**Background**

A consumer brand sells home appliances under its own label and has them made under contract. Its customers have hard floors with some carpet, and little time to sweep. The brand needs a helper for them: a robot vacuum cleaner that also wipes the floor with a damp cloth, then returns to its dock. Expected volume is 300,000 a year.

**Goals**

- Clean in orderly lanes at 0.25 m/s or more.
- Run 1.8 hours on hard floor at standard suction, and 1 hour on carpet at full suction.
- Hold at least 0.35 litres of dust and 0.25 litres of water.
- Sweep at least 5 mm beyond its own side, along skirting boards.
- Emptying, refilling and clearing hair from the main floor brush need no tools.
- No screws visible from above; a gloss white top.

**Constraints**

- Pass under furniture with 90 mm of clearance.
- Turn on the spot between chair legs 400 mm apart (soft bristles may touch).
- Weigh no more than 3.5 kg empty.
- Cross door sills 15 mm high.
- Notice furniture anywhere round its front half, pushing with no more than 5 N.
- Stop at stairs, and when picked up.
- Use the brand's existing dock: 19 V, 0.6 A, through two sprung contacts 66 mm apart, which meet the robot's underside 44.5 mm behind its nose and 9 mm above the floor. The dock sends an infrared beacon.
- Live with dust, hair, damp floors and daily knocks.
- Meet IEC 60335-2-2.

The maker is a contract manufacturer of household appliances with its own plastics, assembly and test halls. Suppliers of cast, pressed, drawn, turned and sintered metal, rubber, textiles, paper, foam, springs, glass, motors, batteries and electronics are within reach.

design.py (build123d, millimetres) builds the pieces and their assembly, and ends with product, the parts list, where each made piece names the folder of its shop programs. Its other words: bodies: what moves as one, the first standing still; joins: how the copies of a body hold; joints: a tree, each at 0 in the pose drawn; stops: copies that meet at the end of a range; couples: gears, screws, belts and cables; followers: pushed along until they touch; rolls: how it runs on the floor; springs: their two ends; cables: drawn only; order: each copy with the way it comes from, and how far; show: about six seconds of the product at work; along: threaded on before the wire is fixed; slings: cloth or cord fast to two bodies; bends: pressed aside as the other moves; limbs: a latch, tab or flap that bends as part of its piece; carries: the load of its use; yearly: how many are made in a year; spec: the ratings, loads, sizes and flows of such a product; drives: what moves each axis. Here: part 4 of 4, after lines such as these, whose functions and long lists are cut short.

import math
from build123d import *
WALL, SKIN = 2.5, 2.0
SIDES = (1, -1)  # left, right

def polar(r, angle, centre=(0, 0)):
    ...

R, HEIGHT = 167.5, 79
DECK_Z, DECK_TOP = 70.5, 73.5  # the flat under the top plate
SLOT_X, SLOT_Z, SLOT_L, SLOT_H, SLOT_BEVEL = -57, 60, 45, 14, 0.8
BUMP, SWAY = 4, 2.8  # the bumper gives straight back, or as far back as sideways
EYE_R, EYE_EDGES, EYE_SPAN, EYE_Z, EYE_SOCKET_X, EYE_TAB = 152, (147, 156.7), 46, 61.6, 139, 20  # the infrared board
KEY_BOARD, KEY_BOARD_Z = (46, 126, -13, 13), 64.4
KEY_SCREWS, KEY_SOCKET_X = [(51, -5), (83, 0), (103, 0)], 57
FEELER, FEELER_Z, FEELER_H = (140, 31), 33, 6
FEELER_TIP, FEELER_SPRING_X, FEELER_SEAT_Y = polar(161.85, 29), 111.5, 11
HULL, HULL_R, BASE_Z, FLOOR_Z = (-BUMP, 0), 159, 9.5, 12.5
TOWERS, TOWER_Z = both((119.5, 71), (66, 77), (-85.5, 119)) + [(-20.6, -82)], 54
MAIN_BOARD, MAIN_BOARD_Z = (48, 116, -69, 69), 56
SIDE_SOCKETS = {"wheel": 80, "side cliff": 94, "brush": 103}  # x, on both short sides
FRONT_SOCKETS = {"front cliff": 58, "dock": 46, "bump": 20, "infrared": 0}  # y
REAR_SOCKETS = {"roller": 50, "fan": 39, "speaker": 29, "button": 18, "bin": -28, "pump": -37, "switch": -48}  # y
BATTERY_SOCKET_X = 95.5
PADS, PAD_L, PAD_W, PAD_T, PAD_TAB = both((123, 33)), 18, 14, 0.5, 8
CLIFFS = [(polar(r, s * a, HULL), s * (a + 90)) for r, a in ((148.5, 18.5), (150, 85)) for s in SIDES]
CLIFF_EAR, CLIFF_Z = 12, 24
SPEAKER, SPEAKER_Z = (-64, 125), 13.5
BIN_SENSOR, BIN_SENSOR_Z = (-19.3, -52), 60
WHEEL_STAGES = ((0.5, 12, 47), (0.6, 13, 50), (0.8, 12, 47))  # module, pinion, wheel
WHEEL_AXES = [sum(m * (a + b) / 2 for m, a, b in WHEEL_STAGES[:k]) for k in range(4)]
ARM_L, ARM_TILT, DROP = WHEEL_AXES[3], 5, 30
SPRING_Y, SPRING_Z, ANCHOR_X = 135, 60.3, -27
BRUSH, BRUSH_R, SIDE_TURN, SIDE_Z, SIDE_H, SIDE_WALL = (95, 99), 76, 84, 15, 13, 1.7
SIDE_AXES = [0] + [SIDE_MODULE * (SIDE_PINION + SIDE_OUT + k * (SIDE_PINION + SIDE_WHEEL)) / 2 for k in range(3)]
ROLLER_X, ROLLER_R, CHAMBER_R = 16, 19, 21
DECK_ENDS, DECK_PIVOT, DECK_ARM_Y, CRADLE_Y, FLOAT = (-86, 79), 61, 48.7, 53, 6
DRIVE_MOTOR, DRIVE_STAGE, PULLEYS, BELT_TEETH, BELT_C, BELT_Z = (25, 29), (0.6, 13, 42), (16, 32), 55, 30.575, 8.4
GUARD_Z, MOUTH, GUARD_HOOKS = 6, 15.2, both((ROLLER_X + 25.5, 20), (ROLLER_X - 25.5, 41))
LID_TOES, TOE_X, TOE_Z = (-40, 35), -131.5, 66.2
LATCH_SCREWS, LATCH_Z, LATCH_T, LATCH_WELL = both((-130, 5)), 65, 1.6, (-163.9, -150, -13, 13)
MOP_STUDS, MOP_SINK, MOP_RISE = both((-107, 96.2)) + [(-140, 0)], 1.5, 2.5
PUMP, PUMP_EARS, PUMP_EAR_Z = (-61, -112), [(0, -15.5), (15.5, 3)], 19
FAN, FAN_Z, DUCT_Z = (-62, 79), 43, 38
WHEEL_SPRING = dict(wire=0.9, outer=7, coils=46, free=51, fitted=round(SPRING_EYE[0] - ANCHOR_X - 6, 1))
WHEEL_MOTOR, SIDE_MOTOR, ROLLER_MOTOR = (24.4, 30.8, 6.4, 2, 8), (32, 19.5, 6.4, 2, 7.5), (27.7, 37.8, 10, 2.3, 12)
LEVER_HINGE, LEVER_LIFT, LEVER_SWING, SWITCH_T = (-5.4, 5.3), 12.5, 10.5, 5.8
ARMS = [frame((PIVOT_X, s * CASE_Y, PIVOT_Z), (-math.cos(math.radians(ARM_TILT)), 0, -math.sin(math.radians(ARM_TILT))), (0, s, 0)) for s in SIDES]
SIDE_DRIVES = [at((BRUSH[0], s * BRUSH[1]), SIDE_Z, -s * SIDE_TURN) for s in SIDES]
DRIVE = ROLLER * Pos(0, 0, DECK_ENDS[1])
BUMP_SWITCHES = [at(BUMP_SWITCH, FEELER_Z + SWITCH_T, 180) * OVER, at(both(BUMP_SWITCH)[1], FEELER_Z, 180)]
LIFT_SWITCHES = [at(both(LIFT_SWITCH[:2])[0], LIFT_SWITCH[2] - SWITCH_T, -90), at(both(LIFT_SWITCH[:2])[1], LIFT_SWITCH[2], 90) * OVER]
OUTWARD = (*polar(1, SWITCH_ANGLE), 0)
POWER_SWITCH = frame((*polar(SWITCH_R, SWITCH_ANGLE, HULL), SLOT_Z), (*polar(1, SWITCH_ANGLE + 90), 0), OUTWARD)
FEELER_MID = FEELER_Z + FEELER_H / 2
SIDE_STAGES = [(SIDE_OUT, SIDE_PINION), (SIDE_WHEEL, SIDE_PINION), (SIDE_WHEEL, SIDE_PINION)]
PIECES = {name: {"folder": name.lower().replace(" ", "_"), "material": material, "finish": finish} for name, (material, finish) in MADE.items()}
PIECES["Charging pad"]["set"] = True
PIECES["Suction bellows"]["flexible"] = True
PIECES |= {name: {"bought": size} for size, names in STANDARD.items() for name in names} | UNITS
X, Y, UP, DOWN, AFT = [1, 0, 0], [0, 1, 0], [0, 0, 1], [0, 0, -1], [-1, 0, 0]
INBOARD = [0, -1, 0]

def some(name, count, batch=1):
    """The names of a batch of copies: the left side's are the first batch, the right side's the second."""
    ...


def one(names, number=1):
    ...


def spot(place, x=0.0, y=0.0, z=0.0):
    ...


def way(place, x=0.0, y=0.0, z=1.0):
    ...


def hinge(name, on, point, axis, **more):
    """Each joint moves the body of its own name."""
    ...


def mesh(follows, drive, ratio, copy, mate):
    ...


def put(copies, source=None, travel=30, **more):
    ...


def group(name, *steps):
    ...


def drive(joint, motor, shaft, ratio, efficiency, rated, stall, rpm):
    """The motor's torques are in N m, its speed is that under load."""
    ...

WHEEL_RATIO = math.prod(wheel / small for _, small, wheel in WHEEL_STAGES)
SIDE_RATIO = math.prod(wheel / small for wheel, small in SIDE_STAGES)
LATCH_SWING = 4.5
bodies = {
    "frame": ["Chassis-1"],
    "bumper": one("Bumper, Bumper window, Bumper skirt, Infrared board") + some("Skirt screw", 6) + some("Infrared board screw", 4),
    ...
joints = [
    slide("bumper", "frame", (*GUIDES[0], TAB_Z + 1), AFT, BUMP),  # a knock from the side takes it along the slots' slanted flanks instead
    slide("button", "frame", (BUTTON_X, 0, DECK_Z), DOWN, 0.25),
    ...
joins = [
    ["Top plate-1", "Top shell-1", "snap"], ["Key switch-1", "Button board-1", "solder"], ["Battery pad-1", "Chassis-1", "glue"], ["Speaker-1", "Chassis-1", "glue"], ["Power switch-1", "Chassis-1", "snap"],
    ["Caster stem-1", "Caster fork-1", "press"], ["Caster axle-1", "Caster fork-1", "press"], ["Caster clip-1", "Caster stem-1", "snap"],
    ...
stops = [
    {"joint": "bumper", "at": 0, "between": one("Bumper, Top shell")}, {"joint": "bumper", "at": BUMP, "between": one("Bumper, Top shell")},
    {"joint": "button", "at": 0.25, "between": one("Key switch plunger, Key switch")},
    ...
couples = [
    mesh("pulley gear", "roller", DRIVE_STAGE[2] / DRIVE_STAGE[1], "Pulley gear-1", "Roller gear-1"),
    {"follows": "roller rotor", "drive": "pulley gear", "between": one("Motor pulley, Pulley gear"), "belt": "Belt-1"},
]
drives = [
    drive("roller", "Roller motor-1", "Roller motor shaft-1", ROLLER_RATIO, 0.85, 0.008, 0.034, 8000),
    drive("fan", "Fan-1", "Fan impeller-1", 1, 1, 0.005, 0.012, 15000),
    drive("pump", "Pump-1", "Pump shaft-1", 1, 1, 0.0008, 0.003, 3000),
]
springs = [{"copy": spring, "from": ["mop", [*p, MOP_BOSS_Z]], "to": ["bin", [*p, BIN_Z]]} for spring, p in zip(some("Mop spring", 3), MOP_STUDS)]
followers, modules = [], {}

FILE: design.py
for n, (s, side, arm, side_drive) in enumerate(zip(SIDES, ("left", "right"), ARMS, SIDE_DRIVES), 1):
    case, housing = f"{side.title()} gear case-1", f"{side.title()} wheel housing-1"
    out, inward = [0, s, 0], [0, -s, 0]
    first_pinion, side_pinion, (low_gear, high_gear) = f"Wheel pinion-{n}", f"Motor pinion-{n}", some("Side gear", 2, n)
    first, second, last, axle, hub, tyre, spindle, brush = one("First gear, Second gear, Axle gear, Wheel axle, Wheel hub, Tyre, Side spindle, Side brush", n)
    feeler, bump_lever, lift_lever = one("Feeler arm, Bump switch lever, Lift switch lever", n)
    tufts = some("Bristle tuft", 2, n)
    named = lambda name: f"{side} {name}"
    bodies |= {
        named("arm"): [case] + one("Gear lid, Wheel motor, Inner axle bush, Outer axle bush", n) + some("Gear lid screw", 5, n) + some("Wheel motor screw", 2, n) + some("Gear pin", 2, n),
        named("wheel"): [last, axle, hub, tyre], named("second gear"): [second], named("first gear"): [first], named("rotor"): [f"Wheel motor shaft-{n}", first_pinion],
        named("brush"): [spindle, brush, f"Side brush screw-{n}", *tufts], named("low gear"): [low_gear], named("high gear"): [high_gear], named("brush rotor"): [f"Side motor shaft-{n}", side_pinion],
        named("feeler"): [feeler], named("bump lever"): [bump_lever], named("lift lever"): [lift_lever],
    }
    joints += [
        hinge(named("arm"), "frame", spot(arm), INBOARD, range=[0, DROP], lifted=True),
        *[hinge(named(name), named("arm"), spot(arm, x, 0, 5), Y) for name, x in zip(("rotor", "first gear", "second gear", "wheel"), WHEEL_AXES)],
        *[hinge(named(name), "frame", spot(side_drive, x, 0, 8), UP) for name, x in zip(("brush", "low gear", "high gear", "brush rotor"), SIDE_AXES)],
        hinge(named("feeler"), "frame", (FEELER[0], s * FEELER[1], FEELER_MID), [0, 0, s], range=[0, 5.5]),
        *[hinge(named(name), "frame", spot(place, *LEVER_HINGE, SWITCH_T / 2), way(place, z=-1), range=[0, LEVER_SWING]) for name, place in (("bump lever", BUMP_SWITCHES[n - 1]), ("lift lever", LIFT_SWITCHES[n - 1]))],
    ]
    for shafts, gears, ratios in (
            (("wheel", "second gear", "first gear", "rotor"), (last, second, first, first_pinion), [b / a for _, a, b in WHEEL_STAGES[::-1]]),
            (("brush", "low gear", "high gear", "brush rotor"), (spindle, low_gear, high_gear, side_pinion), [a / b for a, b in SIDE_STAGES])):
        couples += [mesh(named(shafts[k + 1]), named(shafts[k]), ratio, gears[k + 1], gears[k]) for k, ratio in enumerate(ratios)]
    drives += [
        drive(named("wheel"), *one("Wheel motor, Wheel motor shaft", n), WHEEL_RATIO, 0.73, 0.0025, 0.018, 4800),
        drive(named("brush"), *one("Side motor, Side motor shaft", n), SIDE_RATIO, 0.73, 0.0013, 0.0065, 5200),
    ]
    stops += [{"joint": named("arm"), "at": angle, "between": [case, housing]} for angle in (0, DROP)]
    followers += [
        {"joint": named("feeler"), "between": [feeler, "Bumper window-1"], "toward": -1},
        {"joint": named("bump lever"), "between": [bump_lever, feeler], "toward": -1},
        {"joint": named("lift lever"), "between": [lift_lever, case], "toward": -1},
    ]
    springs += [
        {"copy": f"Wheel spring-{n}", "from": ["frame", [ANCHOR_X + 3, s * SPRING_Y, SPRING_Z]], "to": [named("arm"), [ANCHOR_X + 3 + WHEEL_SPRING["fitted"], s * SPRING_Y, SPRING_Z]]},
        {"copy": f"Bumper spring-{n}", "from": ["frame", [FEELER_SPRING_X, s * FEELER_SEAT_Y, FEELER_MID]], "to": [named("feeler"), [FEELER_SPRING_X, s * (FEELER[1] - 1.5), FEELER_MID]]},
    ]
    joins += [
        [f"Inner axle bush-{n}", case, "press"], [f"Outer axle bush-{n}", f"Gear lid-{n}", "press"], [first_pinion, f"Wheel motor shaft-{n}", "press"], [side_pinion, f"Side motor shaft-{n}", "press"],
        *[[pin, case, "press"] for pin in some("Gear pin", 2, n)], *[[pin, f"Side gear case-{n}", "press"] for pin in some("Side gear pin", 2, n)],
        [last, axle, "press"], [hub, axle, "press"], [tyre, hub, "overmould"], *[[brush, tuft, "overmould"] for tuft in tufts],
        [f"Charging pad-{n}", "Chassis-1", "stake"],  # its two tabs are folded over the floor pan
    ]
    modules[side] = [
        group(named("axle"), put(axle), put(last, out)),
        group(named("lid"), put(f"Gear lid-{n}"), put(f"Outer axle bush-{n}", inward)),
        group(named("tyred wheel"), put(hub), put(tyre, in_place="poured")),  # injection moulded onto the hub
        group(named("wheel drive"), put(case), put(f"Inner axle bush-{n}", out), put(one("Wheel motor, Wheel motor shaft", n), inward, 45), put(some("Wheel motor screw", 2, n), out), put(first_pinion, out),
              put(some("Gear pin", 2, n), out), put(first, out), put("@" + named("axle"), out, 40), put(second, out), put("@" + named("lid"), out), put(some("Gear lid screw", 5, n), out), put("@" + named("tyred wheel"), inward, 45)),
        put("@" + named("wheel drive"), UP, 80),
        group(named("housing"), put(housing), put(one("Lift switch, Lift switch lever", n), DOWN, 40), put(f"Lift switch screw-{n}", DOWN, 40)),
        put("@" + named("housing"), UP, 50), put([f"Housing screw-{n + 2 * k}" for k in range(3)], UP, 45), put(f"Wheel spring-{n}", UP),
        group(named("brush motor"), put(f"Side gear lid-{n}"), put(one("Side motor, Side motor shaft", n), UP), put(some("Side motor screw", 2, n), DOWN), put(side_pinion, DOWN)),
        group(named("brush drive"), put(f"Side gear case-{n}"), put(some("Side gear pin", 2, n), UP), put(spindle, UP), put(low_gear, UP), put(high_gear, UP), put("@" + named("brush motor"), UP)),
        put("@" + named("brush drive"), UP, 70), put(some("Side drive screw", 3, n), UP, 55),
        put([f"Bump switch-{n}", bump_lever], UP, 45), put(f"Bump switch screw-{n}", UP, 45),
        group(named("sprung feeler"), put(feeler), put(f"Bumper spring-{n}", inward)),
        put("@" + named("sprung feeler"), UP, 45), put(f"Feeler washer-{n}", UP, 40), put(f"Feeler screw-{n}", UP, 45),
        group(named("side brush"), put(tufts), put(brush, in_place="poured")),  # injection moulded round the tufts
    ]

order = [
    put("Chassis-1"), put(some("Charging pad", 2), DOWN), put(some("Cliff sensor", 4), UP, 65), put(some("Cliff sensor screw", 4), UP, 55), put("Speaker-1", UP, 60),
    group("caster", put("Caster fork-1"), put("Caster stem-1", DOWN, 45), put("Caster roller-1", DOWN), put("Caster axle-1", Y), put("Caster clip-1", UP)),
    put("@caster", DOWN, 40), put("Counterweight-1", UP), put(some("Counterweight screw", 2), DOWN, 40),
    group("roller drive", put("Roller gear case-1"), put("Roller drive bush-1", Y), put(one("Roller motor, Roller motor shaft"), INBOARD), put(some("Roller motor screw", 2), Y), put("Motor pulley-1", Y),
          put("Pulley pin-1", Y), put("Belt-1", Y), put("Pulley gear-1", Y), put("Roller gear-1", Y, 40), put("Roller gear cover-1", Y), put(some("Roller cover screw", 3), Y)),
    group("deck", put("Brush deck-1"), put("@roller drive", Y, 50), put(some("Roller case screw", 2), Y)),
    put("@deck", UP, 80), put(some("Pivot cap", 2), UP, 60), put(some("Pivot cap screw", 4), UP, 60), put("Suction bellows-1", AFT, 100),
    *modules["left"], *modules["right"],
    group("duct", put("Fan duct-1"), put("Duct gasket-1", AFT), put("Fan gasket-1", UP)),
    put("Duct pad-1", UP, 65), put("@duct", UP, 65), put(some("Duct screw", 3), UP, 45),
    group("fan", put(one("Fan, Fan impeller")), put(some("Fan grommet", 3), UP)),
    put("@fan", UP, 40), put(some("Fan washer", 3), UP), put(some("Fan screw", 3), UP, 35),
    put("Spigot-1", AFT),
    group("water line", put(one("Pump, Pump shaft")), put("Feed hose-1", AFT), put("Nozzle tee-1", Y), put("Link hose-1", Y), put("Nozzle tee-2", Y), put("Link hose-2", Y), put("Nozzle elbow-1", Y)),
    put("@water line", UP, 70), put(some("Pump screw", 2), UP, 60), put("Inlet hose-1", in_place="threaded"),  # the hose is bowed and pushed onto both barbs
    put(one("Power switch, Power rocker"), list(OUTWARD)), put("Bin sensor-1", UP), put("Bin sensor screw-1", UP),
    put("Main board-1", UP), put(some("Main board screw", 4), UP),
    group("button board", put("Button board-1"), put(one("Key switch, Key switch plunger"), UP)),
    group("top shell", put("Top shell-1"), put("@button board", DOWN, 60), put(some("Button board screw", 3), DOWN, 60)),
    put("@top shell", UP, 60), put(some("Shell screw", len(TOWERS)), DOWN, 70),
    group("bumper", put("Bumper-1"), put("Infrared board-1", DOWN, 45), put(some("Infrared board screw", 4), DOWN, 45), put("Bumper window-1", DOWN, 45), put("Bumper skirt-1", DOWN, 50), put(some("Skirt screw", 6), DOWN, 60)),
    put("@bumper", path=[[0, 0, 3.5], [180, 0, 0]]), put(some("Guide washer", 2), UP), put(some("Guide screw", 2), UP),
    put("Button-1", UP), put("Button ring-1", UP), put("Light pipe-1", UP), put("Top plate-1", UP),
    put("Battery pad-1", DOWN, 55), put("Battery-1", DOWN, 55), put("Battery cover-1", DOWN), put(some("Battery cover screw", 4), DOWN),
    group("bearing cap", put("Roller bearing cap-1"), put("Roller idle bush-1", Y)),
    group("roller", put("Roller core-1"), put(some("Roller blade", 2) + some("Bristle strip", 2), Y, 155), put("Roller drive cap-1", Y), put("Roller idle cap-1", INBOARD), put("Roller pin-1", INBOARD), put("@bearing cap", INBOARD)),
    put("@roller", path=[[0, -5, 0], [0, 0, -50]]),
    group("guard", put("Roller guard-1"), put("Floor lip-1", DOWN)), put("@guard", DOWN),
    put(some("Felt seal", 2), DOWN), put(["@left side brush", "@right side brush"], DOWN), put(some("Side brush screw", 2), DOWN),
    group("filter", put("Filter frame-1"), put("Filter mesh-1", X), put("Filter foam-1", AFT), put("Pleated filter-1", AFT), put("Filter seal-1", in_place="wound")),
    group("bin lid", put("Bin lid-1"), put("Bin magnet-1", UP), put("Lid seal-1", in_place="wound")),
    group("mop", put("Mop plate-1"), put(some("Mop spring", 3), UP), put(some("Mop stud", 3), UP), put(some("Mop clip", 3), DOWN), put(some("Mop tape", 5), DOWN), put("Mop cloth-1", DOWN)),
    group("bin", put("Bin-1"), put("Tank valve-1", X), put("Tank lid-1", UP), put(one("Tank plug, Tank vent"), UP), put("Bin latch-1", UP), put(some("Latch screw", 2), UP), put("Bin flap-1", UP, 50),
          put(some("Flap washer", 2), UP), put(some("Flap screw", 2), UP, 40), put("@filter", UP, 55),
          put("@bin lid", path=[[2.6, 0, 0.7], [0, 0, 40]], turn={"at": [TOE_X + 2, 0, TOE_Z], "axis": INBOARD, "angle": 15}), put(some("Mop magnet", 3), DOWN), put("@mop", DOWN)),
    put("@bin", AFT, 150),
]


def stations(points):
    """Points lie on the frame, or are (body, point)."""
    return [(p[0], Vector(p[1])) if isinstance(p[0], str) else ("frame", Vector(p)) for p in points]


def headings(path):
    ways = [(b - a).normalized() for (_, a), (_, b) in zip(path, path[1:])]
    return [(a + b).normalized() for a, b in zip(ways[:1] + ways, ways + ways[-1:])]


def cable(d, *points, finish="black rubber"):
    path = stations(points)
    return {"d": d, "finish": finish, "through": [[body, [round(v, 2) for v in p], [round(v, 3) for v in head]] for (body, p), head in zip(path, headings(path))]}


def pair(d, *points, spread=None):
    """A red and a black core side by side. They end spread to each side of the last point, on their terminals."""
    path, offsets = stations(points), []
    across = Vector(UP).cross(headings(path)[0])
    for head in headings(path):
        across = (across - head * across.dot(head)).normalized()
        offsets.append(across * d * 0.52)
    if spread:
        offsets[-1] = Vector(spread) * math.copysign(1, across.dot(Vector(spread)))
        offsets[-2] += (offsets[-1] - offsets[-2]) * 0.6
    return [cable(d, *[(body, p + offset * s) for (body, p), offset in zip(path, offsets)], finish=colour) for s, colour in zip(SIDES, (RED, "black rubber"))]


def sided(side, *points):
    return [(p[0], (p[1][0], side * p[1][1], p[1][2])) if isinstance(p[0], str) else (p[0], side * p[1], p[2]) for p in points]


def lead(name):
    """The first two points of the cable that is plugged into a socket of the main board."""
    x0, x1, _, y1 = MAIN_BOARD
    z = MAIN_BOARD_Z + 4
    if name in SIDE_SOCKETS:
        return [(SIDE_SOCKETS[name], y1 + out, z) for out in (-0.5, 3)]
    if name in FRONT_SOCKETS:
        return [(x1 + out, FRONT_SOCKETS[name], z) for out in (-0.5, 2)]
    return [(x0 - out, REAR_SOCKETS[name], z) for out in (-0.5, 3)]


RED = "red rubber"
# Electrics. Every cable plugs into the main board; one of several cores is drawn as its supply and return only
#   14.4 V, 8 A with every motor at its limit: battery (18 AWG, 10 A plug J1), 8 A fuse, main MOSFET Q8. The power switch (J2) works only its gate, and cuts all drives; the 12 V motors run on PWM.
#   19 V, 0.6 A: dock, charging pads (J3), series diode, step-down charger U9 (0.49 A, then 16.8 V), which reads the pack's thermistor on J1.
#     It lives on the dock's supply alone, so it charges with the power switch off, and precharges a flat pack.
#   5 V, 2 A: step-down converter U2, for the pump and the amplifier. 3.3 V, 0.8 A: regulator U3, for the logic, Wi-Fi, gyroscope and sensors.
#   Wheel motors: H-bridges U4, U5, limited to 1.4 A; J4, J5 also carry each encoder and lift switch. No brakes: the bridges short the motors.
#   Side-brush motors, 0.5 A at stall: Q3, Q4 (J6, J7), each with a shunt that shows a jam. Roller motor: bridge U10, which chops at 3 A (J8). Fan, 0.85 A: its own driver (J9). Pump, 0.2 A: Q6 (J10).
#   Cliff sensors: J11 to J14. Bump switches: J15, J16. Infrared board (four dock receivers, obstacle and wall sensors): J17. Button board: J18. Bin sensor: J19. Speaker: amplifier U8 (J20).
#   Each kind of lead that carries power has a plug of its own: battery VH 3, roller XH 2, side brushes EH 2, pump EH 3, dock EH 4, fan PH 4, wheels PH 7. PH 2 is for switches and the speaker.
#   The button's and the bumper's leads lie in service loops, so that each is plugged in while its cover is still held clear.
cables = [
    *[cable(d, (89, y, 38), (90.5, y, 31), (90.6, y, 20), (BATTERY_SOCKET_X, y, 14.7), (100.3, y, 20), (100, y, 28), (BATTERY_SOCKET_X, y, 40), (BATTERY_SOCKET_X, y, 45), finish=colour)
      for d, y, colour in ((1.7, -3.96, RED), (1.2, 0, "white rubber"), (1.7, 3.96, "black rubber"))],
    *pair(1.2, *lead("switch"), (33, -54, 61), (22, -70, 61), (4, -91, 61), (-16, -99, 61), (-35, -99, 61), (-44, -108, 61), (-45, -122, 60), spot(POWER_SWITCH, 2.5, 0, -16.5), spread=way(POWER_SWITCH, 2.5, 0, 0)),
    cable(1.2, *[(x, y + 1.25, z) for x, y, z in lead("dock")], (122, 46, 56), (122.5, 43, 40), (120, 38, 22), (PADS[0][0] - 6, PADS[0][1], FLOOR_Z + PAD_T), finish=RED),
    cable(1.2, *[(x, y - 1.25, z) for x, y, z in lead("dock")], (121, 42.5, 56), (120, 32, 50), (119, 0, 48), (120, -32, 47), (122, -41, 38), (120, -38, 22), (PADS[1][0] - 6, PADS[1][1], FLOOR_Z + PAD_T)),
    *pair(1.4, *lead("roller"), (36, 45, 60), (24, 28, 59), (6, 20, 54), ("deck", (-9, 26, 48.5)), ("deck", spot(DRIVE, *DRIVE_MOTOR, -ROLLER_MOTOR[1] - 3)), spread=(ROLLER_MOTOR[0] / 3, 0, 0)),
    *pair(1.4, *lead("fan"), (30, 31, 63), (5, 24, 65), (-13, 28, 65), (-20, 39, 65), (-21.5, 53, 65), (-30, 65, 65), (*polar(18, -20, FAN), 65)),
    *pair(0.9, *lead("speaker"), (30, 25, 63), (5, 19, 67), (-15, 24, 68), (-21.5, 39, 68), (-22.5, 54, 68), (-23, 64, 66), (-27, 75, 57.5), (-29, 88, 53), (-39.1, 101.1, 52), (-43, 110, 52), (-50, 121, 46), (-57, 125, 34), (*SPEAKER, SPEAKER_Z + 4)),
    *pair(1.2, *lead("button"), (30, 15, 57), *[(*polar(17, a, (8, -4)), 54 + a / 60) for a in range(90, 720, 45)], (30, 3, 66.5), (37, 15, 67.5), (43, 23, 68), (51, 25, 68), (KEY_SOCKET_X, 19, 68), (KEY_SOCKET_X, KEY_BOARD[3] - 0.5, 68)),
    *pair(1.2, *lead("infrared"), (124.5, -3, 60.5), (129, -12, 61.5), (131, -26, 62), (131, -41, 62), (131, -45.2, 57.8), (131, -41, 53.6), (131, -25, 53.2), (131, 25, 53.2), (131, 41, 53.6), (131, 45.2, 57.8), (131, 41, 62),
          (130.5, 26, 62), (128.5, 12, 60), ("bumper", (130, 3.5, 58.2)), ("bumper", (135.5, 0, 57.6)), ("bumper", (EYE_SOCKET_X + 0.5, 0, 57.6))),
    *pair(0.9, *lead("bin"), (20, -29, 61), (2, -38, 61.5), (-8, -48, 61.5), (BIN_SENSOR[0] + 4, BIN_SENSOR[1], BIN_SENSOR_Z + 1.5)),
    *pair(1.1, *lead("pump"), (32, -44, 57), (22, -62, 56), (5, -88, 55), (-15, -98.5, 54), (-36, -98.5, 55), (-52, -100, 57), (-60, -106, 57), (*PUMP, 52.5), spread=(5, 0, 0)),
]
for n, (s, side) in enumerate(zip(SIDES, ("left", "right"))):
    tail = spot(ARMS[0], 9.25, 0, -WHEEL_MOTOR[1] - 6.5)
    brush_tabs = spot(SIDE_DRIVES[0], SIDE_AXES[3], 0, SIDE_H + SKIN + SIDE_MOTOR[1] + 2.4)
    cliff_lead = polar(2.6, CLIFFS[0][1] + 90, CLIFFS[0][0])
    for d, spread, points in (
            (1.5, None, [*lead("wheel"), (77, 83, 60), (66, 88, 59), (54, 82, 57), (49, 73, 50), (48, 73.5, 41), (side + " arm", (tail[0], 81, tail[2])), (side + " arm", tail)]),
            (0.9, (0, 2.54, 0), [*[(x + 5, y, z) for x, y, z in lead("wheel")], (80, 85, 63), (62, 91, 63), (44, 92, 61), (36, 97, 59), (36, 104, 58), (37, 110, 58), spot(LIFT_SWITCHES[0], 2.54, -5, SWITCH_T / 2)]),
            (1.1, way(SIDE_DRIVES[n], SIDE_MOTOR[0] / 3, 0, 0), [*lead("brush"), (103, 76.5, 58), (102.5, 76, 54.3), (100.5, 70, 53.4), (99.4, 62, 53), brush_tabs]),
            (0.9, None, [*lead("side cliff"), (86, 88, 64), (62, 95, 68), (30, 102, 69.4), (0, 112, 69.4), (-30, 122, 69.4), (-38, 125, 69.2), (-42.5, 129, 62), (-42.5, 136, 50), (-41, 144, 43), (-33, 147.5, 40),
                         (-10, 148.5, 36), (4, 149, 33), (*CLIFFS[2][0], CLIFF_Z + SKIN)]),
            (1.1, None, [*lead("front cliff"), (124, 57, 58), (130, 53, 49), (*cliff_lead, 36), (*cliff_lead, CLIFF_Z + SKIN)]),
            (0.9, (2.54, 0, 0), [*lead("bump"), (122, 19, 58), (123, 13, 51), (121, 9, 44), spot(BUMP_SWITCHES[0], 2.54, -4.2, SWITCH_T / 2 - 0.6)])):
        cables += pair(d, *sided(s, *points), spread=spread)


def cleaning(start, end, **more):
    speeds = {"left brush": -720, "right brush": 720, "roller": 1440, "fan": 2880, "pump": 1440}
    return {"move": {joint: speed * end for joint, speed in speeds.items()} | more, "seconds": round(end - start, 1), "steady": True}


product = {
    "name": "Robot vacuum cleaner and mop", "yearly": 300000,
    "pieces": PIECES, "bodies": bodies, "joins": joins, "joints": joints, "stops": stops, "couples": couples, "followers": followers, "springs": springs, "drives": drives,
    "limbs": [{"name": "latch", "of": "Bin latch-1", "box": [[-R - 1, -10, 44], [LATCH_SCREWS[0][0] - 4, 10, DECK_TOP]], "at": [LATCH_SCREWS[0][0] - 4, 0, LATCH_Z + LATCH_T / 2], "axis": INBOARD, "range": [0, LATCH_SWING]}],
    "bends": [["Suction bellows-1", "Bin-1"]],  # its lip
    "slings": [["Suction bellows-1", "frame", "deck"]],  # a rubber bellows that is fast to both and folds; it never comes taut
    "rolls": {"along": X, "wheels": [["left wheel", "Tyre-1"], ["right wheel", "Tyre-2"], ["caster roller", "Caster roller-1"]]},
    "cables": cables, "order": order,
    "carries": [{"on": ["Bin-1"], "newtons": 4}],  # water and dust
    "show": [
        {"move": {"button": 0.25}, "seconds": 0.2}, {"move": {"button": 0, "flap": 60}, "light": True, "seconds": 0.2},
        cleaning(0, 1.8, roll=420),
        cleaning(1.8, 2, roll=430, bumper=BUMP, deck=FLOAT, mop=MOP_RISE),
        cleaning(2, 2.7, roll=300, bumper=0, deck=0, mop=0, caster=180),
        cleaning(2.7, 3.5, roll=500, caster=360),
        {"move": {"flap": 0, "latch": LATCH_SWING}, "seconds": 0.3}, {"move": {"bin": 130}, "seconds": 0.7}, {"move": {"bin": 0}, "seconds": 0.6}, {"move": {"latch": 0}, "seconds": 0.1},
        {"move": {"left arm": DROP, "right arm": DROP}, "seconds": 0.5}, {"move": {"left arm": 0, "right arm": 0}, "seconds": 0.4},
    ],
    "spec": {
        "size": [2 * R, None, HEIGHT], "volts": 14.4,
        "watts": 20, "run_hours": 2.0,  # with the pack aged to 80%, on a hard floor at standard suction: fan 8, roller 5, wheels 2, side brushes 2, pump and logic 3; on carpet at full suction 32 W, for 1.26 h
        "grams": 2960,
        "flows": [{"of": "air", "in": [ROLLER_X - 12, 0, GUARD_Z - 1], "out": [SLOT_X, R - 12, SLOT_Z], "open": {"flap": 60}}],
    },
}
